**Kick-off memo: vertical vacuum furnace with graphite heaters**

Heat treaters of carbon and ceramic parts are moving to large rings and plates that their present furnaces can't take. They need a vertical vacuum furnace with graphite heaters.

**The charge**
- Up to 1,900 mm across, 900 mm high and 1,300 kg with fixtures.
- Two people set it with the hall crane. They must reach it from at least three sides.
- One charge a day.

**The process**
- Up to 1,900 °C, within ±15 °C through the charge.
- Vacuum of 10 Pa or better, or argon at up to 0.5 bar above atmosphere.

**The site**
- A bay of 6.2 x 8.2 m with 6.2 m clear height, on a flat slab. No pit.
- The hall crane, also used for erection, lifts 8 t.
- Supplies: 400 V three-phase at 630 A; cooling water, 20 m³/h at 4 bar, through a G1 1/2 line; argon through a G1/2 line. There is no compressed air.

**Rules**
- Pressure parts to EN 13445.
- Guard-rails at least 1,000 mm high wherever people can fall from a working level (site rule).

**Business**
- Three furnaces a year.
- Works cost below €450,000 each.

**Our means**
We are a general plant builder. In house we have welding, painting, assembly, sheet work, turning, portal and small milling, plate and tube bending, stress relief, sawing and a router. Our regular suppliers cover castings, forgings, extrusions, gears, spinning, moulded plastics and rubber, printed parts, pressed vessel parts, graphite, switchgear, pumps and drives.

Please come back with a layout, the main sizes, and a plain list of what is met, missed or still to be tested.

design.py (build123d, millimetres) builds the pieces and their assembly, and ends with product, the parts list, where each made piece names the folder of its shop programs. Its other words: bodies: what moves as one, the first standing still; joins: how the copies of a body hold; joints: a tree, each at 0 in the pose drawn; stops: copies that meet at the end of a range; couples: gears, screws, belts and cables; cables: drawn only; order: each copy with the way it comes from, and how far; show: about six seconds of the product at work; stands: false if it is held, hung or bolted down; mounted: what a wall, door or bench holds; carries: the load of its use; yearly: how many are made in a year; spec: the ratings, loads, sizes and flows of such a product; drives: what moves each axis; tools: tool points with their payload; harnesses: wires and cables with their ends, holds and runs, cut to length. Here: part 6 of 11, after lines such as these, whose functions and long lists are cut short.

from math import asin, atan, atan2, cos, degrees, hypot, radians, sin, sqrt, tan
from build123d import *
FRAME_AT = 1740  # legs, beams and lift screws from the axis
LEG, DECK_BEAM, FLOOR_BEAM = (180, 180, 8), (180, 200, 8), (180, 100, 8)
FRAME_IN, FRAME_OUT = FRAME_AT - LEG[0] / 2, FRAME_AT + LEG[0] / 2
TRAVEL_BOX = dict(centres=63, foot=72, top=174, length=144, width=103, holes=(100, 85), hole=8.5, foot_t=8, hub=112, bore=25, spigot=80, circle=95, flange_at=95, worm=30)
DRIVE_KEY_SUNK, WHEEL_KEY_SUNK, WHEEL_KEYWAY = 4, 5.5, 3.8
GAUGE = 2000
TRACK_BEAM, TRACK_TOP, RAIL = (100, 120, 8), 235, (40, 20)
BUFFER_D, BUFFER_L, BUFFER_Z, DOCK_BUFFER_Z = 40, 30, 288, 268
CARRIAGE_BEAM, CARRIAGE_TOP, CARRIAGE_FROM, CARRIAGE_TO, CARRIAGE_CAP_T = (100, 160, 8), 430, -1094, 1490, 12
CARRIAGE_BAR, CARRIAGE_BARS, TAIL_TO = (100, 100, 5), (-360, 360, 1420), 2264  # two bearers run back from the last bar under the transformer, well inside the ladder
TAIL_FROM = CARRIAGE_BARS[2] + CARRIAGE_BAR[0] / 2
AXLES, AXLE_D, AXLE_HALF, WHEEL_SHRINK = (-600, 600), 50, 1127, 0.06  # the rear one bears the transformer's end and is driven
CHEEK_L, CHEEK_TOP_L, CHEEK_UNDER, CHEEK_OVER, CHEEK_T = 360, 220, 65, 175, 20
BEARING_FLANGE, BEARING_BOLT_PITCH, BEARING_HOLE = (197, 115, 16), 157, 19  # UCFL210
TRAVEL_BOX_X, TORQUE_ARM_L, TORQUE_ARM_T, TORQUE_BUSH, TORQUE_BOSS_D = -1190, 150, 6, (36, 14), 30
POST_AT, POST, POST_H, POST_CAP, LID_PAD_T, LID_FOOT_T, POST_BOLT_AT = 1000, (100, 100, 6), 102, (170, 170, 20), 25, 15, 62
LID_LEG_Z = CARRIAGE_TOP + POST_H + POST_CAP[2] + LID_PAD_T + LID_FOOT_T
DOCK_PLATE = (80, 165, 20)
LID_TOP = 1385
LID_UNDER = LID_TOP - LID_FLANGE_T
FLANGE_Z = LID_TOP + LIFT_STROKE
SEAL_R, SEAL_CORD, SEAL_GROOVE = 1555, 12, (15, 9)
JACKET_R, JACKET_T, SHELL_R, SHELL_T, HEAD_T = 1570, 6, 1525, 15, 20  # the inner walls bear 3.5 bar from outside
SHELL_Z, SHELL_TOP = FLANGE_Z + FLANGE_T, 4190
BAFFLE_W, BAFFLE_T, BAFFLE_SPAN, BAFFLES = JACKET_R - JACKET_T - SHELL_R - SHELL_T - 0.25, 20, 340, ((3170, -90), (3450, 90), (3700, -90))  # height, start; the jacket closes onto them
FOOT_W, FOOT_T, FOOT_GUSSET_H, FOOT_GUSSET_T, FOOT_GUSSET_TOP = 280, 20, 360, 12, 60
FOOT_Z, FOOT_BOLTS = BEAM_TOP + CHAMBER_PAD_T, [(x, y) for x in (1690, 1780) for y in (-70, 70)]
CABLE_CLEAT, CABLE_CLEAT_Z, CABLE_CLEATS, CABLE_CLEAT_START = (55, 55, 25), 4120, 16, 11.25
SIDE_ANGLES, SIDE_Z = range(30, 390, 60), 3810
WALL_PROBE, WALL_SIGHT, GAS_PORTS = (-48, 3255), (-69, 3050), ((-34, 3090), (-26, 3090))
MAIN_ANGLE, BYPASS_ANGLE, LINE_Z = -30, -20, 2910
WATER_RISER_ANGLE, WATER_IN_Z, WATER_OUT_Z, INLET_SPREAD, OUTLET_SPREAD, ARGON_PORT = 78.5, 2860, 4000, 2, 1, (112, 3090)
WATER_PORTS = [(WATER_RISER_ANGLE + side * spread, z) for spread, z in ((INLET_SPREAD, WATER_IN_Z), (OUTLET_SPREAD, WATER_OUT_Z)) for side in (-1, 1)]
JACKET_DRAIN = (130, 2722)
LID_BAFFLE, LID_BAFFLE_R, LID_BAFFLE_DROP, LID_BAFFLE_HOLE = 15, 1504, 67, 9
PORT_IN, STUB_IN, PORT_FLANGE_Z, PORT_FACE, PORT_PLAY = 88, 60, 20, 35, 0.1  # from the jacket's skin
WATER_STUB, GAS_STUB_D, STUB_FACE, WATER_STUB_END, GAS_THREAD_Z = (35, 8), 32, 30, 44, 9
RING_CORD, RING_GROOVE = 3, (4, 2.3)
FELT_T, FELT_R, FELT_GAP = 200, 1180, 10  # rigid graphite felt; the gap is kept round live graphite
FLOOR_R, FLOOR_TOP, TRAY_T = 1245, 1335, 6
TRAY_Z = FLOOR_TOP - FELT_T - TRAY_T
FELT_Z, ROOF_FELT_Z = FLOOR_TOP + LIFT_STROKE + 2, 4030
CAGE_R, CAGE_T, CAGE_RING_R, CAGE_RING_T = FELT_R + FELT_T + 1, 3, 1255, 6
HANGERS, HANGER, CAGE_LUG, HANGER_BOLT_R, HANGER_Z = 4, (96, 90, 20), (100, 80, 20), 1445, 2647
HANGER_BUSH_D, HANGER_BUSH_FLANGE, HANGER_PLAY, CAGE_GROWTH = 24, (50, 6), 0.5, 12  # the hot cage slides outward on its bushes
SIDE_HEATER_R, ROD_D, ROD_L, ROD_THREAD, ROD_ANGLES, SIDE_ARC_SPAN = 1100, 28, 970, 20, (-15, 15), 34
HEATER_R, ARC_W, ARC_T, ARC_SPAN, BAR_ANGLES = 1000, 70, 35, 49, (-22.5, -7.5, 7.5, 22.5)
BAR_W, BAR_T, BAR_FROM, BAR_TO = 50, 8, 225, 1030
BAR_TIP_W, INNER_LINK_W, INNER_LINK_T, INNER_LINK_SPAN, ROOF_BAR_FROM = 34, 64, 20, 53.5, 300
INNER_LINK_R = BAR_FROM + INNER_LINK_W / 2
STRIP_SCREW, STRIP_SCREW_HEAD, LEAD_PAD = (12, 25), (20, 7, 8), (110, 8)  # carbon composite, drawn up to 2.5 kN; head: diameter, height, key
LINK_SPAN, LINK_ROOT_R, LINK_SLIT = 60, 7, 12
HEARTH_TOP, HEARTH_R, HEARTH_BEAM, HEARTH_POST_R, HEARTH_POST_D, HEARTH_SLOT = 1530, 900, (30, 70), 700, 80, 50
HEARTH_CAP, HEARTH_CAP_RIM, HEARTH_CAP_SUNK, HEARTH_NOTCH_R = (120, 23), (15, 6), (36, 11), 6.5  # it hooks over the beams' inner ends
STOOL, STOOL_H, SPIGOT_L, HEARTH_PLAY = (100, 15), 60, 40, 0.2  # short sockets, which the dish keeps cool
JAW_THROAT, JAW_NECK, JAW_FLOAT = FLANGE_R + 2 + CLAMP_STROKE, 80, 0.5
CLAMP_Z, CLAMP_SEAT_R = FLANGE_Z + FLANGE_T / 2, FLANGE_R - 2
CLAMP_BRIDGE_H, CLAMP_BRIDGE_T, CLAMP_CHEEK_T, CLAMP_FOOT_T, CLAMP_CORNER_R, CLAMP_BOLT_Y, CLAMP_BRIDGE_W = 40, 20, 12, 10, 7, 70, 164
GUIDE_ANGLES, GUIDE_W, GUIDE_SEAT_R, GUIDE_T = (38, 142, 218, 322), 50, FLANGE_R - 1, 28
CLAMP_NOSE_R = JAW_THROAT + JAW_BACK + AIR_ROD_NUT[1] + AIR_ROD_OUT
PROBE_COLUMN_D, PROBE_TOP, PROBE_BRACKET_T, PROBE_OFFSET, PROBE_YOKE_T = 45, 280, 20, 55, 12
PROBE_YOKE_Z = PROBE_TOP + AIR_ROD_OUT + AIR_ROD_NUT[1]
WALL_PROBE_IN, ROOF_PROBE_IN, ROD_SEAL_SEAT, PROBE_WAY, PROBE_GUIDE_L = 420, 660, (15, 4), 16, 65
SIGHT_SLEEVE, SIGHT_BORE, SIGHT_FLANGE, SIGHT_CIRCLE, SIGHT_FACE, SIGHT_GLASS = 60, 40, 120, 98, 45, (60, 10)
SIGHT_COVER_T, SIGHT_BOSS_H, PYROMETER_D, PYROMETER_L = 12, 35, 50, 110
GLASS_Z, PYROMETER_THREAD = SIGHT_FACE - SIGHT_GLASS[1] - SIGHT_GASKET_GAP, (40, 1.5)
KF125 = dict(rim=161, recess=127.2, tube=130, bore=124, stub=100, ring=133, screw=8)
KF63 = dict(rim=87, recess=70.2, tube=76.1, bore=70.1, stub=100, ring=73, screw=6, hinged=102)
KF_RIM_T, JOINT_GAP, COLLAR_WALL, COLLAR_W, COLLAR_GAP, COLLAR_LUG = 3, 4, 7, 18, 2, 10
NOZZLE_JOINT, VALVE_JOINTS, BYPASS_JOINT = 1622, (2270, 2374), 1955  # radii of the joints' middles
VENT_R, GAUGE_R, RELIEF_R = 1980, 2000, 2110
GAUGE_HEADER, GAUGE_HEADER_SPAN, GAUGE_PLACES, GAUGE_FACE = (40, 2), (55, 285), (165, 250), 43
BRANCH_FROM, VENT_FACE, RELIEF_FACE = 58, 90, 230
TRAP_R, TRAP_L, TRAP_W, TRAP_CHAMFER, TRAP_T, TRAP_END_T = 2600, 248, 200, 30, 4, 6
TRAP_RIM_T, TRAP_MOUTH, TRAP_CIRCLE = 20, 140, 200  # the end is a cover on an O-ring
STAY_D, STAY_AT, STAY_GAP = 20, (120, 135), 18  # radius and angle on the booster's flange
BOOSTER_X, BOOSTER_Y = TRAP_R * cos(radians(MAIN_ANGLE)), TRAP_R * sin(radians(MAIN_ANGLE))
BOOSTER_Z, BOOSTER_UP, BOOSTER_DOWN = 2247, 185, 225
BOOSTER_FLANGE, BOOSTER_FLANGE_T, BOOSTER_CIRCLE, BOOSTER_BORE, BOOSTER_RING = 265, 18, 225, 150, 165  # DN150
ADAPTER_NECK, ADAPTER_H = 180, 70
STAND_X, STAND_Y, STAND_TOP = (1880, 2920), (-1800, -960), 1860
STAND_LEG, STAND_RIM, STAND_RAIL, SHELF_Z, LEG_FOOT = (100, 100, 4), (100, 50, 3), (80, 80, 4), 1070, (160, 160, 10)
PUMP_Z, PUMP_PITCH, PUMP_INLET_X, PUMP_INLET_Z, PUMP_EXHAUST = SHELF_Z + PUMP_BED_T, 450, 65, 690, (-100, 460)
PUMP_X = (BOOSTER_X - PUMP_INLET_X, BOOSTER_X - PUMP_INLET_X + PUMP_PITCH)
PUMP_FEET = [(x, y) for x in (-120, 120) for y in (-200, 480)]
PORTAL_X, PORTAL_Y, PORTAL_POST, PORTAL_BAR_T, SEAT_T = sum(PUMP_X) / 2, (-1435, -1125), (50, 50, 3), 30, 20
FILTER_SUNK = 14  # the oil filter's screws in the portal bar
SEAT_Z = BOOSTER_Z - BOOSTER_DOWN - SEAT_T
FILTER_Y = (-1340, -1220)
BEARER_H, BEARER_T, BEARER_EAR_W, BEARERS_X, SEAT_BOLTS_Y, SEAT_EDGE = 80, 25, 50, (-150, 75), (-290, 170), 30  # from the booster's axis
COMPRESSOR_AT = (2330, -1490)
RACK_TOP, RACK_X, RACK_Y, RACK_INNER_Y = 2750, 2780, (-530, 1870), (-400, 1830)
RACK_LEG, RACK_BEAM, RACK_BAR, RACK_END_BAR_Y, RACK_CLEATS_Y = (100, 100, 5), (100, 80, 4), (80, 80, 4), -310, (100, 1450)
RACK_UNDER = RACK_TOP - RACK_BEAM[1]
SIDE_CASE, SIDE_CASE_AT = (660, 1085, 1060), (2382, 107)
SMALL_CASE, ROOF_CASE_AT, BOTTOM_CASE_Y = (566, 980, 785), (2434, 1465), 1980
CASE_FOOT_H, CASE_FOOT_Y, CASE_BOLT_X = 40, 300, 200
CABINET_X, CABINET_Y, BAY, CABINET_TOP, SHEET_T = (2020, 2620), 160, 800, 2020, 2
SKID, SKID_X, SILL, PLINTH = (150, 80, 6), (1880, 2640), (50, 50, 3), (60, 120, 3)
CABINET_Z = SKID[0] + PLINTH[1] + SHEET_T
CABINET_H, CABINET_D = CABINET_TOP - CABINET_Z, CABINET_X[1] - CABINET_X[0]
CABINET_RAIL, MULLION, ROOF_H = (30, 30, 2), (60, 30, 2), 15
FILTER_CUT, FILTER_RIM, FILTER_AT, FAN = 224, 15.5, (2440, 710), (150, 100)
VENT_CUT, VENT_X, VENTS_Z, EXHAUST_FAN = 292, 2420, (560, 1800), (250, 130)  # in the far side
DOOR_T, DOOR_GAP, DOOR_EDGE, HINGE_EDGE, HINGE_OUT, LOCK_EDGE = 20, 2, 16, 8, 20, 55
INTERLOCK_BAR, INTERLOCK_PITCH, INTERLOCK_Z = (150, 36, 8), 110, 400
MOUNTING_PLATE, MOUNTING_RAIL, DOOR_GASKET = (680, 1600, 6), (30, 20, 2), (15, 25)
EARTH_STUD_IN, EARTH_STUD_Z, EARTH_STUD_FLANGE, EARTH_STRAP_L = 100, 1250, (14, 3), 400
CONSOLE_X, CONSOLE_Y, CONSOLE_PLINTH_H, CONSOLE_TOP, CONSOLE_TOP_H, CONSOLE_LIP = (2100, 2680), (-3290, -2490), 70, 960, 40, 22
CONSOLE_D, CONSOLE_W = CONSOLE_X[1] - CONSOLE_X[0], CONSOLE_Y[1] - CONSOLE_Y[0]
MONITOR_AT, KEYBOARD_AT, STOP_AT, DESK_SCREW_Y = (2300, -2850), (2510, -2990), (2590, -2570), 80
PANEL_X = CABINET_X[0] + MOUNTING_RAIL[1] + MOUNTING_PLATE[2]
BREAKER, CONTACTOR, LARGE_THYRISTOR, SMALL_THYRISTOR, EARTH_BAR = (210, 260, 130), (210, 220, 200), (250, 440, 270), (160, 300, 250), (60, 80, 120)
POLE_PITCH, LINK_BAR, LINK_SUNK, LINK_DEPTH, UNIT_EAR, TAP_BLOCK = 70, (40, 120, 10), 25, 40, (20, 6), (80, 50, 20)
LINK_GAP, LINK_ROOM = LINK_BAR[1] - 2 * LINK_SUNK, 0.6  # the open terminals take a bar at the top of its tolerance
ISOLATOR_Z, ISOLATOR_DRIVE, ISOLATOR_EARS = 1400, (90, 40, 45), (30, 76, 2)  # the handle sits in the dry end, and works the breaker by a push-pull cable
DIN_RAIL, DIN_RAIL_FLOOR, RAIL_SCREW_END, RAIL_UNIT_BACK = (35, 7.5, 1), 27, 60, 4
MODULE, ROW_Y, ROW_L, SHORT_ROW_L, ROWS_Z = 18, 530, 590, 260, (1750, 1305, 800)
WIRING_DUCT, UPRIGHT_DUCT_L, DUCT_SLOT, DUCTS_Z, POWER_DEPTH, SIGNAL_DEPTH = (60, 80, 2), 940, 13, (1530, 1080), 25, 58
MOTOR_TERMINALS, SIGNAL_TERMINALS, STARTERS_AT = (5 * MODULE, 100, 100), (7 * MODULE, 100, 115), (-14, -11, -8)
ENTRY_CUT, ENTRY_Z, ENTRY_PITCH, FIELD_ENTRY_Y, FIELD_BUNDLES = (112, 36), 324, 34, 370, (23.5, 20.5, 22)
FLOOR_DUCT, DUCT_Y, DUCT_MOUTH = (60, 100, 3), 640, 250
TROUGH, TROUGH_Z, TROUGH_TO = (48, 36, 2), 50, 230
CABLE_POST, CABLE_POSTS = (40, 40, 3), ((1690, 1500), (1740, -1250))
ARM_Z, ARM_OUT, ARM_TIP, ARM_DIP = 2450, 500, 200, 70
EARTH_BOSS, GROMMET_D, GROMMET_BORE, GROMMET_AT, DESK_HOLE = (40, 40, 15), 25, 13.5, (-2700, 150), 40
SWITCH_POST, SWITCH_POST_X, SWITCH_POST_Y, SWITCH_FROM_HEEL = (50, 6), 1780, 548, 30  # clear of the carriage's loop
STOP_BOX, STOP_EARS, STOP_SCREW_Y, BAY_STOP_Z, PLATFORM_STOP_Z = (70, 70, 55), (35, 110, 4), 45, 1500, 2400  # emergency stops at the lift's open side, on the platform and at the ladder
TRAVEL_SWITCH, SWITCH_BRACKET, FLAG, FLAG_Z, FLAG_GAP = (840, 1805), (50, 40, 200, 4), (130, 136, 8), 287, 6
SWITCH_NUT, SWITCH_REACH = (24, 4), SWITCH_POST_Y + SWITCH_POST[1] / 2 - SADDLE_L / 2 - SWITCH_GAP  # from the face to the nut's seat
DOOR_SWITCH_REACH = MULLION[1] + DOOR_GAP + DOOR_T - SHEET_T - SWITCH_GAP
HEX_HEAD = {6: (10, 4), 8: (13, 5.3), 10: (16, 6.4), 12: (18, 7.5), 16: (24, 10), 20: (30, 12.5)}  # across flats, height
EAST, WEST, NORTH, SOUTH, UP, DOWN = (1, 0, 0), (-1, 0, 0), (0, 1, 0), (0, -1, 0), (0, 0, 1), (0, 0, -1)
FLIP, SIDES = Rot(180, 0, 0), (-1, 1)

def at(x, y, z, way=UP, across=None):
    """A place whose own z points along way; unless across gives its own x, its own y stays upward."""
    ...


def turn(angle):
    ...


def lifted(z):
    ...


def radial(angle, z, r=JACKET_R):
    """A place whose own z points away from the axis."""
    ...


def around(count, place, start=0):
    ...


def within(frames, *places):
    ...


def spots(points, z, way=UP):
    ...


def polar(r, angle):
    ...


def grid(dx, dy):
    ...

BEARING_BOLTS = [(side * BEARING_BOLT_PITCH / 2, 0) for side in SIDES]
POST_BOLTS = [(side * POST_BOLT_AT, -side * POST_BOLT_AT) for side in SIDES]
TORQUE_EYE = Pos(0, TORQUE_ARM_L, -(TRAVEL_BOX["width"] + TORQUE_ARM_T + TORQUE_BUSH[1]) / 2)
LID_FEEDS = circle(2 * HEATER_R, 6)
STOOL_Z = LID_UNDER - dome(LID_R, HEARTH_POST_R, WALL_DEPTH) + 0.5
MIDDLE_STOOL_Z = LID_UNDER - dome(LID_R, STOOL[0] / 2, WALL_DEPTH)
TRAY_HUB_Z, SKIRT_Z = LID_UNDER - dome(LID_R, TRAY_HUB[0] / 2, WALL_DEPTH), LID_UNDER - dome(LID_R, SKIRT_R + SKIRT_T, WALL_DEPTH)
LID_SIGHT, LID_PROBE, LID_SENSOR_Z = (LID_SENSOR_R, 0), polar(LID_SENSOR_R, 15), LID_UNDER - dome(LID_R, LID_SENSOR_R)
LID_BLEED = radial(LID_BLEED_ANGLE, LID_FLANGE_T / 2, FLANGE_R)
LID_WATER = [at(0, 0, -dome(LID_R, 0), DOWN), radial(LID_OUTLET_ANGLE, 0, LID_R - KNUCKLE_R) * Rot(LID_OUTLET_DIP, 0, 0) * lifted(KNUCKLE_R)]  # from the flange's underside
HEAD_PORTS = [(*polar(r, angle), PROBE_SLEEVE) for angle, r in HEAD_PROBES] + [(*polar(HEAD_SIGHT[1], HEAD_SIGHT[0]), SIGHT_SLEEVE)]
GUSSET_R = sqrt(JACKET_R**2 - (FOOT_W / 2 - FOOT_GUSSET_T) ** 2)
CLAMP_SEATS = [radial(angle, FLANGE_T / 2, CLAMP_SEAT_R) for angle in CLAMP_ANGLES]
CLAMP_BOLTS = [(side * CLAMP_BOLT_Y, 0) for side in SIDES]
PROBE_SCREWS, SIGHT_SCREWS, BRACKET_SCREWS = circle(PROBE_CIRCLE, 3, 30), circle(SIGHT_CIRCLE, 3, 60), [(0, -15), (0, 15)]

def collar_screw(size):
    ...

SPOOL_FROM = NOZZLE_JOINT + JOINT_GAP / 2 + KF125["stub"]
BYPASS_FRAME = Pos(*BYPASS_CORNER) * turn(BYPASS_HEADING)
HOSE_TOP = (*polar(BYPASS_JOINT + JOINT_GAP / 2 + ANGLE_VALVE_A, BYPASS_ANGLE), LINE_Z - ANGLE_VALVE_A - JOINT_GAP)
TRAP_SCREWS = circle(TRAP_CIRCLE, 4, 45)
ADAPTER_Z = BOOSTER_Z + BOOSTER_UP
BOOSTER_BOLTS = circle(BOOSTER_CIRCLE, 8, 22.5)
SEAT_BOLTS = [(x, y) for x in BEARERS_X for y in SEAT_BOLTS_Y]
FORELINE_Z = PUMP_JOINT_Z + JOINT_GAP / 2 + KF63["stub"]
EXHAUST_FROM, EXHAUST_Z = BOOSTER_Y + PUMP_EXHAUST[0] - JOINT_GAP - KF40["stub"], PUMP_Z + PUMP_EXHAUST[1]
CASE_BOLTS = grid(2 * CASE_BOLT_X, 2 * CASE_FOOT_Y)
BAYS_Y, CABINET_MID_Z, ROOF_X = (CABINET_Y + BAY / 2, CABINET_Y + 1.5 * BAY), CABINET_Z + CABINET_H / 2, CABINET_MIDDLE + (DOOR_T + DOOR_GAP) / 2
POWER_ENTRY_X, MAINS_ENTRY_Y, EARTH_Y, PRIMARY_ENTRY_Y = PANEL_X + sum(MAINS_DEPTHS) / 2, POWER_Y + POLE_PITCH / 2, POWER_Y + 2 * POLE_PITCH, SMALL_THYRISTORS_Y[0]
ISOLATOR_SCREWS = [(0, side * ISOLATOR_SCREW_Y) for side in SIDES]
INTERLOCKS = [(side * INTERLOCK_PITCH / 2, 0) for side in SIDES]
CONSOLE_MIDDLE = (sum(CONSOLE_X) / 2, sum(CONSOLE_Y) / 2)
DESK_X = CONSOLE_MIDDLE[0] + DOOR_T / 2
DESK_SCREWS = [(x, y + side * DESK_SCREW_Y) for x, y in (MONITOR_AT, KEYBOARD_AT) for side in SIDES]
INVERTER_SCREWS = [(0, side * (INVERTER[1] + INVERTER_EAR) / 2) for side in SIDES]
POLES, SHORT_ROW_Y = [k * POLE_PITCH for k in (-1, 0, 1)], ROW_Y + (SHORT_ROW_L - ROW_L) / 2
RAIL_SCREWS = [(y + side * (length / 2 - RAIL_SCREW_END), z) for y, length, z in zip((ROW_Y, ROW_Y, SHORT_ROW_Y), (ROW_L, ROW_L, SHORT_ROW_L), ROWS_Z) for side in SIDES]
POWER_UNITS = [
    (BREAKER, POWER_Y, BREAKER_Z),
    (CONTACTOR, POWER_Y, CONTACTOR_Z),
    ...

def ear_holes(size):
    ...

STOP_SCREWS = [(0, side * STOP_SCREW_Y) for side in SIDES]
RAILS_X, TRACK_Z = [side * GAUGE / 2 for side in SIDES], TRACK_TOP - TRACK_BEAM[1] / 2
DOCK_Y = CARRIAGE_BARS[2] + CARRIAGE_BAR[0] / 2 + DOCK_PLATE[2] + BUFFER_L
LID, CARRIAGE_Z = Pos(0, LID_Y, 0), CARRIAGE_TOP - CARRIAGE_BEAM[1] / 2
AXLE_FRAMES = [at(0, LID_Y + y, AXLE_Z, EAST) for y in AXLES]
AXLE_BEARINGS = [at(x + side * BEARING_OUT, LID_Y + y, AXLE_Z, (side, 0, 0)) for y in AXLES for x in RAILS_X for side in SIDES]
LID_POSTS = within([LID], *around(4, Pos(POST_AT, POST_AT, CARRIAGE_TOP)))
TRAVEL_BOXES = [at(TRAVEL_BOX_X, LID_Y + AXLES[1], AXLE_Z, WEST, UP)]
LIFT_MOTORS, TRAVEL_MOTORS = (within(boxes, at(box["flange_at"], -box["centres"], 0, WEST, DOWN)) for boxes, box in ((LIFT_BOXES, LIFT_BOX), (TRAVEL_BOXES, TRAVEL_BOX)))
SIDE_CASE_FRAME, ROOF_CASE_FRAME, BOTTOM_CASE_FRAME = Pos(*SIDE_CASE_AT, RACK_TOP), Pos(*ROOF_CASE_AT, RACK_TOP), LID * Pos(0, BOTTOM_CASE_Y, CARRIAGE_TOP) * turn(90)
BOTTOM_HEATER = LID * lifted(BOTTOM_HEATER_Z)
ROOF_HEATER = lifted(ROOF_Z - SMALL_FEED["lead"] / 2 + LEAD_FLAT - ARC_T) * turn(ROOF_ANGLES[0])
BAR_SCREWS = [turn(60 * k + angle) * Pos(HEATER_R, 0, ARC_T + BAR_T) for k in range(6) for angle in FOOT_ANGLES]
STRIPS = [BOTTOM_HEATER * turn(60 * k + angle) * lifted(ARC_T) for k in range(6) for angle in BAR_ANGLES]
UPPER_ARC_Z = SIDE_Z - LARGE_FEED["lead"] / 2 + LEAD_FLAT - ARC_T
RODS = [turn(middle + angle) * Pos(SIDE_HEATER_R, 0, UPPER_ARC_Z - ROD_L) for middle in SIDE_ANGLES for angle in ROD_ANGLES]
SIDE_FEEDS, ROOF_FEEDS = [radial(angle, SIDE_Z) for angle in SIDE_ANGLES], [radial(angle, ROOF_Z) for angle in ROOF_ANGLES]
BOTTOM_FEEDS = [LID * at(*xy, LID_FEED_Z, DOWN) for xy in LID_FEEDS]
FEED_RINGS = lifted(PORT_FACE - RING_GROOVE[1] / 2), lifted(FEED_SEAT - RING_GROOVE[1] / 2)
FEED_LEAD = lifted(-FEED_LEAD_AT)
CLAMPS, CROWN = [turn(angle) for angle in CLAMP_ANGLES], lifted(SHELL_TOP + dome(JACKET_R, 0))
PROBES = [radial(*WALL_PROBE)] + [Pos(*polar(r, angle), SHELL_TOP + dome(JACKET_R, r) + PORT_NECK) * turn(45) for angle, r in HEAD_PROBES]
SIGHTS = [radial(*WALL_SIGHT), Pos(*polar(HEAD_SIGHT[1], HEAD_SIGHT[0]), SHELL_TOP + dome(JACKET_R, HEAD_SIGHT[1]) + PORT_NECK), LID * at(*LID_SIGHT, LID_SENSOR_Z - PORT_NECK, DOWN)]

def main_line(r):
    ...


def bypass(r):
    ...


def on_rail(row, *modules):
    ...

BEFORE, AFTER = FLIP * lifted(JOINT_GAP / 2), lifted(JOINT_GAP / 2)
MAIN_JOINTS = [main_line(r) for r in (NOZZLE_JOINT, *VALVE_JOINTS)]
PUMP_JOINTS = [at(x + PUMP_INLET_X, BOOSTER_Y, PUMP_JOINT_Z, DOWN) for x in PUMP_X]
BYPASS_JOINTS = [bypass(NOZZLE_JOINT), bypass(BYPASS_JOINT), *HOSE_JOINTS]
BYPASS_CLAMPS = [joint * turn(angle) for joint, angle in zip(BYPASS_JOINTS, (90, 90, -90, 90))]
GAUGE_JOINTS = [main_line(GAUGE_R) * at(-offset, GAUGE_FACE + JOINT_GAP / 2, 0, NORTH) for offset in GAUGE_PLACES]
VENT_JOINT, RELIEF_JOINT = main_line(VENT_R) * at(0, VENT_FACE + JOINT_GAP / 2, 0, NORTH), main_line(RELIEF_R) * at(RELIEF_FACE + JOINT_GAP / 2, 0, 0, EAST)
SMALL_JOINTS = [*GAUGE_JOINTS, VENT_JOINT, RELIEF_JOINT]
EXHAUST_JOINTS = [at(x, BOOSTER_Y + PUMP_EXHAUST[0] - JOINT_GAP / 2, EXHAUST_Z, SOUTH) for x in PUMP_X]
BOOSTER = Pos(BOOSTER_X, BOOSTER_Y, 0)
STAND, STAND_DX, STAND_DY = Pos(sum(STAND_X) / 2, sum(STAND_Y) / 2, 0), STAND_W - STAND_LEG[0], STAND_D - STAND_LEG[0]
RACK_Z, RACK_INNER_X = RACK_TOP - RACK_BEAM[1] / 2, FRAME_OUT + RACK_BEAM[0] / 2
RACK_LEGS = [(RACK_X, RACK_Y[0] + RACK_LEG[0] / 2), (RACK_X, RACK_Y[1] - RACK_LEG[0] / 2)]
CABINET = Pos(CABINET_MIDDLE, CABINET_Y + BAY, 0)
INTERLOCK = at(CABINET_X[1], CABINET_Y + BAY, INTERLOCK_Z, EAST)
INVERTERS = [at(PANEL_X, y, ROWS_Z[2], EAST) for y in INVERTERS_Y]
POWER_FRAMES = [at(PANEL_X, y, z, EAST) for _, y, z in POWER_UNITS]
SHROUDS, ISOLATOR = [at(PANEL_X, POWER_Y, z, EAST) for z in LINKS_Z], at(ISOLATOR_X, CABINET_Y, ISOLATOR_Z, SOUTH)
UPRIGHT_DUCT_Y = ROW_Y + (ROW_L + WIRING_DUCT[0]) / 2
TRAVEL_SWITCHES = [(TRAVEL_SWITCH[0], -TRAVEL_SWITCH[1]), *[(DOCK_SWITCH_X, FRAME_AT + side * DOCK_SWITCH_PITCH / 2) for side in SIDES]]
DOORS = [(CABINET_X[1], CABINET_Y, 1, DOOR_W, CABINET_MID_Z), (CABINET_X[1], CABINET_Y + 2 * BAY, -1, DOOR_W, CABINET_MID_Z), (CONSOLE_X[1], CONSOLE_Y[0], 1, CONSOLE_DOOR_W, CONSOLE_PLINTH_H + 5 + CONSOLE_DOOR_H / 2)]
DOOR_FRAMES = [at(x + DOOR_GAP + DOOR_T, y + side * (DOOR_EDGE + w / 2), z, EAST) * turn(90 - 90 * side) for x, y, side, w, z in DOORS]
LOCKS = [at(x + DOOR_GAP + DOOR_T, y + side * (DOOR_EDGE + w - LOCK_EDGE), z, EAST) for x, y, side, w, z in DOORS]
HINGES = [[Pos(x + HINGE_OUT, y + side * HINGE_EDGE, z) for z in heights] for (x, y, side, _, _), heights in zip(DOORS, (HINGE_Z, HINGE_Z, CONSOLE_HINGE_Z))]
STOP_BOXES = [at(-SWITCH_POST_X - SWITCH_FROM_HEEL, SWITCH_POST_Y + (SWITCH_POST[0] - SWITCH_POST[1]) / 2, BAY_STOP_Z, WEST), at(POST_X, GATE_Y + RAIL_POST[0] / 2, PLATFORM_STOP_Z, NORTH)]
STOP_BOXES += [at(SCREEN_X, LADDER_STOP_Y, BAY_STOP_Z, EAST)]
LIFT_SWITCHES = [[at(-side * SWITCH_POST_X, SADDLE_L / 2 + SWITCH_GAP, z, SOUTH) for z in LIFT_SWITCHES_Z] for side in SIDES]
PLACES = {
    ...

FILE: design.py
    "Carriage bearer": [LID * at(side * CASE_FOOT_Y, TAIL_FROM, CARRIAGE_TOP - CARRIAGE_BAR[1] / 2, NORTH) for side in SIDES],
    "Dock lug": [LID * at(0, DOCK_Y - BUFFER_L, TRACK_TOP + 10 + DOCK_PLATE[1] / 2, SOUTH)],
    "Wheel cheek": within(AXLE_BEARINGS, lifted(-CHEEK_T)),
    "Carriage post": LID_POSTS,
    "Post cap": within(LID_POSTS, lifted(POST_H)),
    "Torque boss": within(TRAVEL_BOXES, TORQUE_EYE),
    "Idle axle": AXLE_FRAMES[:1],
    "Drive axle": AXLE_FRAMES[1:],
    "Guide wheel": within(AXLE_FRAMES, lifted(RAILS_X[0])),
    "Wide wheel": within(AXLE_FRAMES, lifted(RAILS_X[1])),
    "Wheel key": [AXLE_FRAMES[1] * at(AXLE_D / 2 - WHEEL_KEY_SUNK, 0, x, EAST) for x in RAILS_X],
    "Travel key": [AXLE_FRAMES[1] * at(TRAVEL_BOX["bore"] / 2 - DRIVE_KEY_SUNK, 0, TRAVEL_BOX_X, EAST)],
    "Axle bearing housing": AXLE_BEARINGS,
    "Axle bearing ring": AXLE_BEARINGS,
    "Bearing bolt": within(AXLE_BEARINGS, *spots(BEARING_BOLTS, BEARING_FLANGE[2])),
    "Travel gearbox": TRAVEL_BOXES,
    "Travel worm wheel": [AXLE_FRAMES[1] * lifted(TRAVEL_BOX_X)],
    "Travel motor": TRAVEL_MOTORS,
    "Travel rotor": TRAVEL_MOTORS,
    "Torque arm bolt": within(TRAVEL_BOXES, TORQUE_EYE * lifted(TORQUE_BUSH[1])),
    "Bottom transformer": [BOTTOM_CASE_FRAME],
    "Bottom transformer bolt": within([BOTTOM_CASE_FRAME], *spots(CASE_BOLTS, -CARRIAGE_BAR[2], DOWN)),
    # lid
    "Lid pad": within(LID_POSTS, lifted(POST_H + POST_CAP[2])),
    "Lid foot": within(LID_POSTS, lifted(LID_LEG_Z - LID_FOOT_T - CARRIAGE_TOP)),
    "Lid bolt": within(LID_POSTS, *spots(POST_BOLTS, POST_H + POST_CAP[2])),
    "Lid leg": within([LID], *around(4, at(0, 0, LID_UNDER, SOUTH), 45)),
    "Lid flange": within([LID], *around(2, lifted(LID_UNDER))),
    "Lid seal": [LID * lifted(LID_TOP - SEAL_GROOVE[1] + SEAL_CORD / 2)],
    "Lid dish": [LID * lifted(LID_UNDER) * FLIP],
    "Lid jacket": [LID * lifted(LID_UNDER) * FLIP],
    "Lid water stub": within([LID * lifted(LID_UNDER)], *LID_WATER),
    "Lid baffle": [LID * lifted(LID_UNDER - LID_BAFFLE_DROP - LID_BAFFLE)],
    "Lid bleed screw": within([LID], *around(2, lifted(LID_UNDER) * LID_BLEED)),
    "Lid probe stub": [LID * at(*LID_PROBE, LID_SENSOR_Z, DOWN)],
    "Lid thermocouple": [LID * at(*LID_PROBE, LID_SENSOR_Z - STUB_FACE, DOWN)],
    "Sight well": [LID * Pos(*LID_SIGHT, FLOOR_TOP)],
    "Tray hub": [LID * lifted(TRAY_HUB_Z)],
    "Tray skirt": [LID * lifted(SKIRT_Z)],
    "Hearth stool": within([LID], *around(6, Pos(HEARTH_POST_R, 0, STOOL_Z), 30)),
    "Middle stool": [LID * lifted(MIDDLE_STOOL_Z)],
    "Floor tray": [LID * lifted(TRAY_Z)],
    "Floor felt": [LID * lifted(TRAY_Z + TRAY_T)],
    "Hearth post": within([LID], *around(6, Pos(HEARTH_POST_R, 0, STOOL_Z + STOOL_H), 30)),
    "Middle post": [LID * lifted(MIDDLE_STOOL_Z + STOOL_H)],
    "Hearth beam": within([LID], *around(6, at(0, HEARTH_BEAM[0] / 2, HEARTH_TOP - HEARTH_BEAM[1], SOUTH), 30)),
    "Hearth cap": [LID * lifted(HEARTH_TOP - HEARTH_CAP[1])],
    "Hearth screw": [LID * lifted(HEARTH_TOP - HEARTH_CAP_SUNK[1])],
    # bottom heater
    "Bottom sleeve": BOTTOM_FEEDS,
    "Bottom bush": BOTTOM_FEEDS,
    "Bottom stem": within(BOTTOM_FEEDS, turn(180)),
    "Bottom stem plug": BOTTOM_FEEDS,
    "Bottom stem seal": within(BOTTOM_FEEDS, *FEED_RINGS),
    "Bottom cap": BOTTOM_FEEDS,
    "Bottom contact nut": within(BOTTOM_FEEDS, FEED_LEAD),
    "Bottom lead": within(BOTTOM_FEEDS, FEED_LEAD),
    "Bottom arc": within([BOTTOM_HEATER], *around(6, Pos())),
    "Heater link": within([BOTTOM_HEATER], *around(6, lifted(ARC_T - INNER_LINK_T), LINK_SPAN / 2)),
    "Heater strip": STRIPS,
    "Strip screw": within(STRIPS, Pos(HEATER_R, 0, BAR_T), Pos(INNER_LINK_R, 0, BAR_T)),
    "Bottom lead bolt": within([BOTTOM_HEATER], *spots(LID_FEEDS, ARC_T + LEAD_PAD[1])),
    # chamber
    "Chamber flange": around(2, lifted(FLANGE_Z)),
    "Chamber shell": [lifted(SHELL_Z)],
    "Front jacket": [lifted(SHELL_Z)],
    "Rear jacket": [lifted(SHELL_Z)],
    "Chamber head": [lifted(SHELL_TOP)],
    "Jacket head": [lifted(SHELL_TOP)],
    "Water baffle": [turn(start) * lifted(z) for z, start in BAFFLES],
    "Crown duct": [turn(WATER_RISER_ANGLE) * lifted(SHELL_TOP)],
    "Jacket water stub": [*[radial(*port) for port in WATER_PORTS], CROWN, radial(*JACKET_DRAIN)],
    "Bleed cap": within([CROWN, radial(*JACKET_DRAIN)], lifted(WATER_STUB_END)),
    "Wall gas stub": [radial(*port) for port in (*GAS_PORTS, ARGON_PORT)],
    "Gas plug": [radial(*port, JACKET_R + STUB_FACE) for port in GAS_PORTS],
    "Argon valve": [radial(*ARGON_PORT, JACKET_R + STUB_FACE)],
    "Chamber foot": around(4, lifted(FOOT_Z)),
    "Foot gusset": within(around(4, lifted(FOOT_Z + FOOT_T)), *[at(GUSSET_R, y, 0, SOUTH) for y in (FOOT_GUSSET_T - FOOT_W / 2, FOOT_W / 2)]),
    "Foot bolt": within(around(4, lifted(FOOT_Z)), *spots(FOOT_BOLTS, FOOT_T)),
    "Ring cleat": around(CABLE_CLEATS, radial(0, CABLE_CLEAT_Z), CABLE_CLEAT_START),
    "Cage lug": around(HANGERS, lifted(HANGER_Z + HANGER[2] + HANGER_PLAY)),
    # insulation
    "Cage ring": [lifted(FELT_Z - CAGE_RING_T)],
    "Cage wall": [lifted(FELT_Z)],
    "Cage hanger": around(HANGERS, lifted(HANGER_Z)),
    "Hanger bush": around(HANGERS, Pos(HANGER_BOLT_R, 0, HANGER_Z)),
    "Hanger bolt": around(HANGERS, at(HANGER_BOLT_R, 0, HANGER_Z - HANGER_BUSH_FLANGE[1], DOWN)),
    "Side felt": [lifted(FELT_Z)],
    "Roof felt": [lifted(ROOF_FELT_Z)],
    "Sight tube": [radial(*WALL_SIGHT, CAGE_R + CAGE_T), Pos(*HEAD_PORTS[-1][:2], ROOF_FELT_Z + FELT_T)],
    # side heater
    "Side sleeve": SIDE_FEEDS,
    "Side bush": SIDE_FEEDS,
    "Side stem": within(SIDE_FEEDS, turn(180)),
    "Side stem plug": SIDE_FEEDS,
    "Side stem seal": within(SIDE_FEEDS, *FEED_RINGS),
    "Side cap": SIDE_FEEDS,
    "Side contact nut": within(SIDE_FEEDS, FEED_LEAD),
    "Side lead": within(SIDE_FEEDS, FEED_LEAD),
    "Upper side arc": around(6, lifted(UPPER_ARC_Z), SIDE_ANGLES[0]),
    "Lower side arc": around(6, lifted(UPPER_ARC_Z - ROD_L - ARC_T)),
    "Heater rod": RODS,
    "Rod nut": within(RODS, lifted(ROD_L + ARC_T)),
    "Side lead bolt": around(6, at(SIDE_HEATER_R, 0, UPPER_ARC_Z, DOWN), SIDE_ANGLES[0]),
    # roof heater
    "Roof sleeve": ROOF_FEEDS,
    "Roof bush": ROOF_FEEDS,
    "Roof stem": within(ROOF_FEEDS[:2], turn(180)) + ROOF_FEEDS[2:],
    "Roof stem plug": ROOF_FEEDS,
    "Roof stem seal": within(ROOF_FEEDS, *FEED_RINGS),
    "Roof cap": ROOF_FEEDS,
    "Roof contact nut": within(ROOF_FEEDS, FEED_LEAD),
    "Roof lead": within(ROOF_FEEDS, FEED_LEAD),
    "Roof arc": within([ROOF_HEATER], *around(6, Pos())),
    "Heater sector": within([ROOF_HEATER], *around(6, lifted(ARC_T), LINK_SPAN / 2)),
    "Bar screw": within([ROOF_HEATER], *BAR_SCREWS),
    "Roof lead bolt": within([ROOF_HEATER], *spots(LID_FEEDS, 0, DOWN)),
    # lid clamps
    "Clamp jaw": within(CLAMPS, Pos(JAW_THROAT, 0, FLANGE_Z)),
    "Clamp bridge": within([lifted(FLANGE_Z)], *CLAMP_SEATS),
    "Clamp screw": within(within([lifted(FLANGE_Z)], *CLAMP_SEATS), *spots(CLAMP_BOLTS, CLAMP_FOOT_T)),
    "Clamp cylinder": within(CLAMPS, at(CLAMP_NOSE_R, 0, CLAMP_Z, WEST) * turn(180)),
    "Clamp rod": within(CLAMPS, at(CLAMP_NOSE_R, 0, CLAMP_Z, WEST)),
    "Lid guide": [turn(angle) * Pos(GUIDE_SEAT_R, 0, FLANGE_Z) for angle in GUIDE_ANGLES],
    "Guide bolt": [radial(angle, CLAMP_Z, GUIDE_SEAT_R + GUIDE_T) for angle in GUIDE_ANGLES],
    # thermocouples and sight ports
    "Probe port": PROBES,
    "Probe seal": within(PROBES, FEED_RINGS[0]),
    "Probe gland": PROBES,
    "Gland screw": within(PROBES, *spots(PROBE_SCREWS, PORT_FACE + 12)),
    "Rod seal": within(PROBES, lifted(PROBE_TOP - ROD_SEAL_SEAT[1] + RING_CORD / 2)),
    "Probe bracket": within(PROBES, lifted(PROBE_TOP)),
    "Bracket screw": within(PROBES, *spots(BRACKET_SCREWS, PROBE_TOP + PROBE_BRACKET_T)),
    "Probe cylinder": within(PROBES, Pos(PROBE_OFFSET, 0, PROBE_TOP)),
    "Probe rod": within(PROBES, Pos(PROBE_OFFSET, 0, PROBE_TOP)),
    "Probe yoke": within(PROBES, lifted(PROBE_YOKE_Z)),
    "Wall thermocouple": PROBES[:1],
    "Roof thermocouple": PROBES[1:],
    "Sight port": SIGHTS,
    "Sight seal": within(SIGHTS, lifted(GLASS_Z - RING_GROOVE[1] / 2)),
    "Sight glass": within(SIGHTS, lifted(GLASS_Z)),
    "Sight gasket": within(SIGHTS, lifted(GLASS_Z + SIGHT_GLASS[1])),
    "Sight cover": within(SIGHTS, lifted(SIGHT_FACE)),
    "Sight screw": within(SIGHTS, *spots(SIGHT_SCREWS, SIGHT_FACE + SIGHT_COVER_T)),
    "Pyrometer": within(SIGHTS, lifted(SIGHT_FACE + SIGHT_BOSS_H)),
    # main vacuum line
    "Main nozzle": [MAIN_JOINTS[0] * BEFORE],
    "Main pipe flange": [MAIN_JOINTS[0] * AFTER, MAIN_JOINTS[1] * BEFORE],
    "Main pipe": [main_line(SPOOL_FROM)],
    "Gauge header": [main_line(GAUGE_R) * at(-GAUGE_HEADER_SPAN[0], 0, 0, WEST, UP)],
    "Gauge header cap": [main_line(GAUGE_R) * at(-GAUGE_HEADER_SPAN[1], 0, 0, WEST)],
    "Relief pipe": [main_line(RELIEF_R) * at(BRANCH_FROM, 0, 0, EAST)],
    "Branch flange": within(SMALL_JOINTS, BEFORE),
    "Branch ring": SMALL_JOINTS,
    "Branch clamp": within(SMALL_JOINTS, FLIP),
    "Branch clamp bow": SMALL_JOINTS,
    "Vacuum gauge": within(GAUGE_JOINTS, AFTER),
    "Vent valve": [VENT_JOINT * AFTER],
    "Relief valve": [RELIEF_JOINT * AFTER],
    "Main ring": MAIN_JOINTS,
    "Dust basket": [main_line(TRAP_R - TRAP_L / 2)],
    "Main clamp": within(MAIN_JOINTS, *around(2, Pos(), 90)),
    "Main clamp screw": within(MAIN_JOINTS, *around(2, collar_screw(KF125), 90)),
    "Main valve": [main_line(sum(VALVE_JOINTS) / 2)],
    "Main valve disc": [main_line(sum(VALVE_JOINTS) / 2)],
    "Trap flange": [MAIN_JOINTS[2] * AFTER],
    "Trap inlet": [main_line(TRAP_R - TRAP_L / 2 - TRAP_END_T)],
    "Trap top": [main_line(TRAP_R)],
    "Trap bottom": [main_line(TRAP_R) * turn(180)],
    "Trap rim": [main_line(TRAP_R + TRAP_L / 2 - TRAP_RIM_T)],
    "Trap seal": [main_line(TRAP_R + (TRAP_L - RING_GROOVE[1]) / 2)],
    "Trap end": [main_line(TRAP_R + TRAP_L / 2)],
    "Trap screw": within([main_line(TRAP_R + TRAP_L / 2)], *spots(TRAP_SCREWS, TRAP_END_T)),
    "Bellows": [BOOSTER * lifted(ADAPTER_Z + ADAPTER_H)],
    "Booster adapter": [BOOSTER * lifted(ADAPTER_Z)],
    "Trap stay": [BOOSTER * Pos(*polar(*STAY_AT), ADAPTER_Z + BOOSTER_FLANGE_T)],
    "Stay screw": [BOOSTER * Pos(*polar(*STAY_AT), LINE_Z - TRAP_W / 2 - HEX_HEAD[10][1])],
    "Stay nut": [BOOSTER * Pos(*polar(*STAY_AT), LINE_Z - TRAP_W / 2 - STAY_GAP)],
    # bypass
    "Bypass nozzle": [BYPASS_JOINTS[0] * BEFORE],
    "Bypass flange": [BYPASS_JOINTS[0] * AFTER, BYPASS_JOINTS[1] * BEFORE],
    "Bypass pipe": [bypass(NOZZLE_JOINT + JOINT_GAP / 2 + KF63["stub"])],
    "Bypass valve": [BYPASS_JOINTS[1] * AFTER],
    "Bypass hose": [Pos(*HOSE_TOP)],
    "Down pipe": [BYPASS_FRAME],
    "Down pipe flange": [BYPASS_JOINTS[3] * AFTER, PUMP_JOINTS[1] * BEFORE],
    "Bypass ring": BYPASS_JOINTS,
    "Bypass clamp": within(BYPASS_CLAMPS, FLIP),
    "Bypass clamp bow": BYPASS_CLAMPS,
    # pumps and their stand
    "Stand foot": within([STAND], *spots(grid(STAND_DX, STAND_DY), 0)),
    "Stand leg": within([STAND], *spots(grid(STAND_DX, STAND_DY), LEG_FOOT[2])),
    "Stand long rim": within([STAND], *around(2, at(-STAND_DX / 2, -STAND_DY / 2, STAND_TOP - STAND_RIM[1] / 2, EAST))),
    "Stand short rim": within([STAND], *around(2, at(STAND_DX / 2, -STAND_DY / 2, STAND_TOP - STAND_RIM[1] / 2, NORTH))),
    "Stand long rail": within([STAND], *around(2, at((STAND_LEG[0] - STAND_DX) / 2, -STAND_DY / 2, SHELF_Z - STAND_RAIL[1] / 2, EAST))),
    "Stand short rail": within([STAND], *around(2, at(STAND_DX / 2, (STAND_LEG[0] - STAND_DY) / 2, SHELF_Z - STAND_RAIL[1] / 2, NORTH))),
    "Pump bed": [lifted(SHELF_Z)],
    "Portal post": [Pos(PORTAL_X, y, PUMP_Z) for y in PORTAL_Y],
    "Portal bar": [Pos(PORTAL_X, sum(PORTAL_Y) / 2, SEAT_Z - PORTAL_BAR_T)],
    "Vane pump": [Pos(x, BOOSTER_Y, PUMP_Z) for x in PUMP_X],

    "Pump bolt": within([Pos(x, BOOSTER_Y, 0) for x in PUMP_X], *spots(PUMP_FEET, SHELF_Z, DOWN)),
    "Pump ring": PUMP_JOINTS,
    "Pump clamp": within(PUMP_JOINTS, FLIP),
    "Pump clamp bow": within(PUMP_JOINTS, Pos()),
    "Oil filter": [Pos(PORTAL_X, sum(FILTER_Y) / 2, SEAT_Z - PORTAL_BAR_T)],
    "Filter screw": [Pos(PORTAL_X, y, SEAT_Z - FILTER_SUNK) for y in FILTER_Y],
    "Booster seat": [BOOSTER * lifted(SEAT_Z)],
    "Booster bearer": [BOOSTER * at(x - BEARER_T / 2, 0, STAND_TOP, EAST) for x in BEARERS_X],
    "Seat bolt": within([BOOSTER], *spots(SEAT_BOLTS, SEAT_Z + SEAT_T)),
    "Foreline bellows": [BOOSTER * lifted(FORELINE_Z)],
    "Foreline flange": [PUMP_JOINTS[0] * BEFORE],
    "Booster": [BOOSTER * lifted(BOOSTER_Z)],
    "Booster seal": [BOOSTER * lifted(z) for z in (SEAT_Z + SEAT_T + RING_GROOVE[1] / 2, ADAPTER_Z + RING_GROOVE[1] / 2)],
    "Booster bolt": within([BOOSTER], *spots(BOOSTER_BOLTS, SEAT_Z, DOWN), *spots(BOOSTER_BOLTS, ADAPTER_Z + BOOSTER_FLANGE_T)),
    "Exhaust pipe": [Pos(PUMP_X[1], EXHAUST_FROM, EXHAUST_Z)],
    "Exhaust branch": [at(PUMP_X[0], EXHAUST_FROM, EXHAUST_Z, SOUTH)],
    "Exhaust flange": within(EXHAUST_JOINTS, AFTER),
    "Exhaust ring": EXHAUST_JOINTS,
    "Exhaust clamp": within(EXHAUST_JOINTS, turn(90) * FLIP),
    "Exhaust clamp bow": within(EXHAUST_JOINTS, turn(90)),
    "Compressor": [Pos(*COMPRESSOR_AT, 0)],
    # transformers and their frame
    "Rack foot": spots(RACK_LEGS, 0),
    "Rack leg": spots(RACK_LEGS, LEG_FOOT[2]),
    "Rack outer beam": [at(RACK_X, RACK_Y[0], RACK_Z, NORTH)],
    "Rack inner beam": [at(RACK_INNER_X, RACK_INNER_Y[0], RACK_Z, NORTH)],
    "Rack cap": [at(x, y, RACK_Z, way) for x, ends in ((RACK_X, RACK_Y), (RACK_INNER_X, RACK_INNER_Y)) for y, way in zip(ends, (SOUTH, NORTH))],
    "Rack end bar": [at(FRAME_OUT + RACK_BEAM[0], RACK_END_BAR_Y, RACK_Z, EAST)],
    "Rack front bar": [at(FRAME_OUT + RACK_BEAM[0], SIDE_CASE_AT[1] + side * CASE_FOOT_Y, RACK_Z, EAST) for side in SIDES],
    "Rack rear bar": [at(FRAME_OUT + RACK_BEAM[0], ROOF_CASE_AT[1] + side * CASE_FOOT_Y, RACK_Z, EAST) for side in SIDES],
    "Rack bolt": [Pos(RACK_INNER_X, y, RACK_UNDER + RACK_BEAM[2]) for y in RACK_CLEATS_Y],
    "Side transformer": [SIDE_CASE_FRAME],
    "Roof transformer": [ROOF_CASE_FRAME],
    "Transformer bolt": within([SIDE_CASE_FRAME, ROOF_CASE_FRAME], *spots(CASE_BOLTS, -RACK_BAR[2], DOWN)),
    # cabinet
    "Cabinet skid": [at(SKID_X[0], CABINET_Y, SKID[0] / 2, EAST, DOWN), at(SKID_X[1], CABINET_Y + 2 * BAY, SKID[0] / 2, WEST, DOWN)],
    "Cabinet sill": [CABINET * at(side * (CABINET_D - SILL[0]) / 2, SKID[2] - BAY, SKID[0] - SKID[2] - SILL[1] / 2, NORTH) for side in SIDES],
    "Plinth front": [CABINET * at(side * (CABINET_D - PLINTH[0]) / 2, y, SKID[0] + PLINTH[1] / 2, NORTH) for y in (-BAY, 0) for side in SIDES],
    "Plinth side": [CABINET * at(PLINTH[0] - CABINET_D / 2, side * (BAY - PLINTH[0] / 2), SKID[0] + PLINTH[1] / 2, EAST) for side in SIDES],
    "Cabinet floor": [CABINET * lifted(CABINET_Z - SHEET_T)],
    "Cabinet side": [CABINET * turn(180) * Pos(0, BAY, CABINET_Z)],
    "Vent side": [CABINET * Pos(0, BAY, CABINET_Z)],
    "Cabinet mullion": [CABINET * Pos(side * (CABINET_D - MULLION[1]) / 2, 0, CABINET_Z) * turn(90) for side in SIDES],
    "Cabinet rail": [CABINET * at(s * ((CABINET_D - CABINET_RAIL[0]) / 2 - SHEET_T), side * MULLION[0] / 2, z, (0, side, 0)) for z in (CABINET_Z + CABINET_RAIL[1] / 2, CABINET_TOP - CABINET_RAIL[1] / 2) for side in SIDES for s in SIDES],
    "Entry back": [at(CABINET_X[0], BAYS_Y[0], CABINET_MID_Z, WEST)],
    "Cabinet back": [at(CABINET_X[0], BAYS_Y[1], CABINET_MID_Z, WEST)],
    "Cabinet roof": [Pos(ROOF_X, BAYS_Y[0], CABINET_TOP + ROOF_H)],
    "Entry roof": [Pos(ROOF_X, BAYS_Y[1], CABINET_TOP + ROOF_H)],
    "Mounting rail": [at(CABINET_X[0] + MOUNTING_RAIL[1] / 2, y - MOUNTING_PLATE[0] / 2, CABINET_MID_Z + side * (MOUNTING_PLATE[1] - MOUNTING_RAIL[0]) / 2, NORTH, UP) for y in BAYS_Y for side in SIDES],
    "Control plate": [at(CABINET_X[0] + MOUNTING_RAIL[1], BAYS_Y[0], CABINET_MID_Z, EAST)],
    "Power plate": [at(CABINET_X[0] + MOUNTING_RAIL[1], BAYS_Y[1], CABINET_MID_Z, EAST)],
    "Inverter": INVERTERS,
    "Inverter screw": within(INVERTERS, *spots(INVERTER_SCREWS, 5)),
    "Main breaker": POWER_FRAMES[:1],
    "Heater contactor": POWER_FRAMES[1:2],
    "Large thyristor": POWER_FRAMES[2:3],
    "Small thyristor": POWER_FRAMES[3:5],
    "Earth bar": POWER_FRAMES[5:],
    "Switchgear screw": [frame * Pos(*xy, UNIT_EAR[1]) for frame, (size, _, _) in zip(POWER_FRAMES, POWER_UNITS) for xy in ear_holes(size)],
    "Link bar": [frame * Pos(x, (size[1] + LINK_GAP) / 2, LINK_DEPTH) for frame, size in zip(POWER_FRAMES, (BREAKER, CONTACTOR)) for x in POLES],
    "Link shroud": SHROUDS,
    "Isolator plate": [ISOLATOR],
    "Isolator handle": [ISOLATOR],
    "Isolator drive": [ISOLATOR * at(0, 0, -SHEET_T, DOWN)],
    "Isolator screw": within([ISOLATOR], *spots(ISOLATOR_SCREWS, -SHEET_T - ISOLATOR_EARS[2], DOWN)),
    "DIN rail": [at(PANEL_X, ROW_Y, z, EAST) for z in ROWS_Z[:2]],
    "Short DIN rail": [at(PANEL_X, SHORT_ROW_Y, ROWS_Z[2], EAST)],
    "DIN rail screw": [at(PANEL_X + DIN_RAIL[2], y, z, EAST) for y, z in RAIL_SCREWS],
    "Supply unit": on_rail(0, -14),
    "Line breakers": on_rail(0, 1.5),
    "Motor starter": on_rail(1, *STARTERS_AT),
    "Controller": on_rail(1, 2),
    "Safety relay": on_rail(1, 12),
    "Temperature limiter": on_rail(1, 9.4),
    "Motor terminals": on_rail(2, -13.5),
    "Signal terminals": on_rail(2, -6),
    "Wiring duct": [at(PANEL_X, ROW_Y, z, EAST) for z in DUCTS_Z],
    "Upright duct": [at(PANEL_X, UPRIGHT_DUCT_Y, sum(DUCTS_Z) / 2, EAST, UP)],
    "Cable entry": [at(CABINET_X[0] - SHEET_T, DUCT_Y, ENTRY_Z, WEST)],
    "Field entry": [at(CABINET_X[0] - SHEET_T, FIELD_ENTRY_Y, ENTRY_Z, WEST)],
    "Mains entry": [at(POWER_ENTRY_X, MAINS_ENTRY_Y, CABINET_Z, UP, NORTH)],
    "Primary entry": [at(POWER_ENTRY_X, PRIMARY_ENTRY_Y, CABINET_TOP + ROOF_H, UP, NORTH)],
    "Filter fan": [at(FILTER_AT[0], CABINET_Y, FILTER_AT[1], SOUTH)],
    "Inlet filter": [at(VENT_X, CABINET_Y + 2 * BAY, VENTS_Z[0], NORTH)],
    "Exhaust fan": [at(VENT_X, CABINET_Y + 2 * BAY, VENTS_Z[1], NORTH)],
    "Interlock bar": [INTERLOCK * lifted(-MULLION[1] - INTERLOCK_BAR[2])],
    "Door switch": within([INTERLOCK], *spots(INTERLOCKS, DOOR_SWITCH_REACH - MULLION[1])),
    "Cabinet door": DOOR_FRAMES[:2],
    "Door gasket": within(DOOR_FRAMES[:2], lifted(-SHEET_T)),
    "Side earth stud": [at(x - EARTH_STUD_IN, y + side * SHEET_T, EARTH_STUD_Z, (0, side, 0)) for x, y, side, _, _ in DOORS[:2]],
    "Door earth stud": [at(x + DOOR_GAP + DOOR_T - SHEET_T, y + side * EARTH_STUD_IN, EARTH_STUD_Z, WEST) for x, y, side, _, _ in DOORS[:2]],
    "Cabinet hinge": HINGES[0] + HINGES[1],
    "Left door knuckle": HINGES[0],
    "Right knuckle": HINGES[1],
    "Lock body": LOCKS,
    "Lock handle": LOCKS,
    "Door lock nut": within(LOCKS, lifted(-SHEET_T) * FLIP),
    "Lock cam": [lock * turn(90 - 90 * side) for lock, (_, _, side, _, _) in zip(LOCKS, DOORS)],
    # console
    "Console plinth": [Pos(DESK_X, CONSOLE_MIDDLE[1], CONSOLE_PLINTH_H)],
    "Console shell": [Pos(CONSOLE_X[0], CONSOLE_MIDDLE[1], CONSOLE_PLINTH_H) * turn(90)],
    "Console jamb": [Pos(CONSOLE_X[1] - CABINET_RAIL[0] / 2, CONSOLE_MIDDLE[1] + side * ((CONSOLE_W - CABINET_RAIL[0]) / 2 - SHEET_T), CONSOLE_PLINTH_H) for side in SIDES],
    "Console top": [Pos(DESK_X, CONSOLE_MIDDLE[1], CONSOLE_TOP)],
    "Console door": DOOR_FRAMES[2:],
    "Console hinge": HINGES[2],
    "Console knuckle": HINGES[2],
    "Console grommet": [at(CONSOLE_X[0], *GROMMET_AT, WEST)],
    "Monitor": [Pos(*MONITOR_AT, CONSOLE_TOP)],
    "Keyboard": [Pos(*KEYBOARD_AT, CONSOLE_TOP)],
    "Desk screw": spots(DESK_SCREWS, CONSOLE_TOP - SHEET_T, DOWN),
    "Stop button": [Pos(*STOP_AT, CONSOLE_TOP)],
    "Stop button nut": [at(*STOP_AT, CONSOLE_TOP - SHEET_T, DOWN)],
    # cable ways and air supply
    "Floor duct": [at(-FRAME_IN, DUCT_Y, FLOOR_DUCT[1] / 2, EAST)],
    "Cable trough": [at(FRAME_OUT + TROUGH[0] / 2, -FRAME_OUT, TROUGH_Z, NORTH, EAST)],
    "Cable post": spots(CABLE_POSTS, FLOOR_BEAM[1]),
    "Cable arm": [Pos(*CABLE_POSTS[0], ARM_Z) * turn(-90) * Pos(CABLE_POST[0] / 2, 0, 0)],
    "Earth boss": [Pos(FRAME_OUT + EARTH_BOSS[0] / 2, EARTH_Y, FLOOR_BEAM[1] / 2)],
    "Earth bolt": [Pos(FRAME_OUT + EARTH_BOSS[0] - 14, EARTH_Y, FLOOR_BEAM[1] / 2 + EARTH_BOSS[2])],
    "Switch post": [Pos(-side * SWITCH_POST_X - SWITCH_FROM_HEEL, SWITCH_POST_Y - SWITCH_POST[1] / 2, FLOOR_BEAM[1]) for side in SIDES],
    "Switch bracket": [Pos(*xy, FLAG_Z - FLAG_GAP - SWITCH_REACH + SWITCH_BRACKET[3]) * turn(90 * side) for xy, side in zip(TRAVEL_SWITCHES, (-1, *SIDES))],
    "Switch flag": [Pos((GAUGE - CARRIAGE_BEAM[0] - FLAG[0]) / 2, -TRAVEL_SWITCH[1], FLAG_Z)],
    "Dock flag": [LID * at(CASE_FOOT_Y + CARRIAGE_BAR[0] / 2, FRAME_AT + FLAG[1] / 2, FLAG_Z, SOUTH)],
    "Limit switch": LIFT_SWITCHES[0] + LIFT_SWITCHES[1] + spots(TRAVEL_SWITCHES, FLAG_Z - FLAG_GAP),
    "Stop box": STOP_BOXES,
    "Stop box screw": within(STOP_BOXES, *spots(STOP_SCREWS, STOP_EARS[2])),
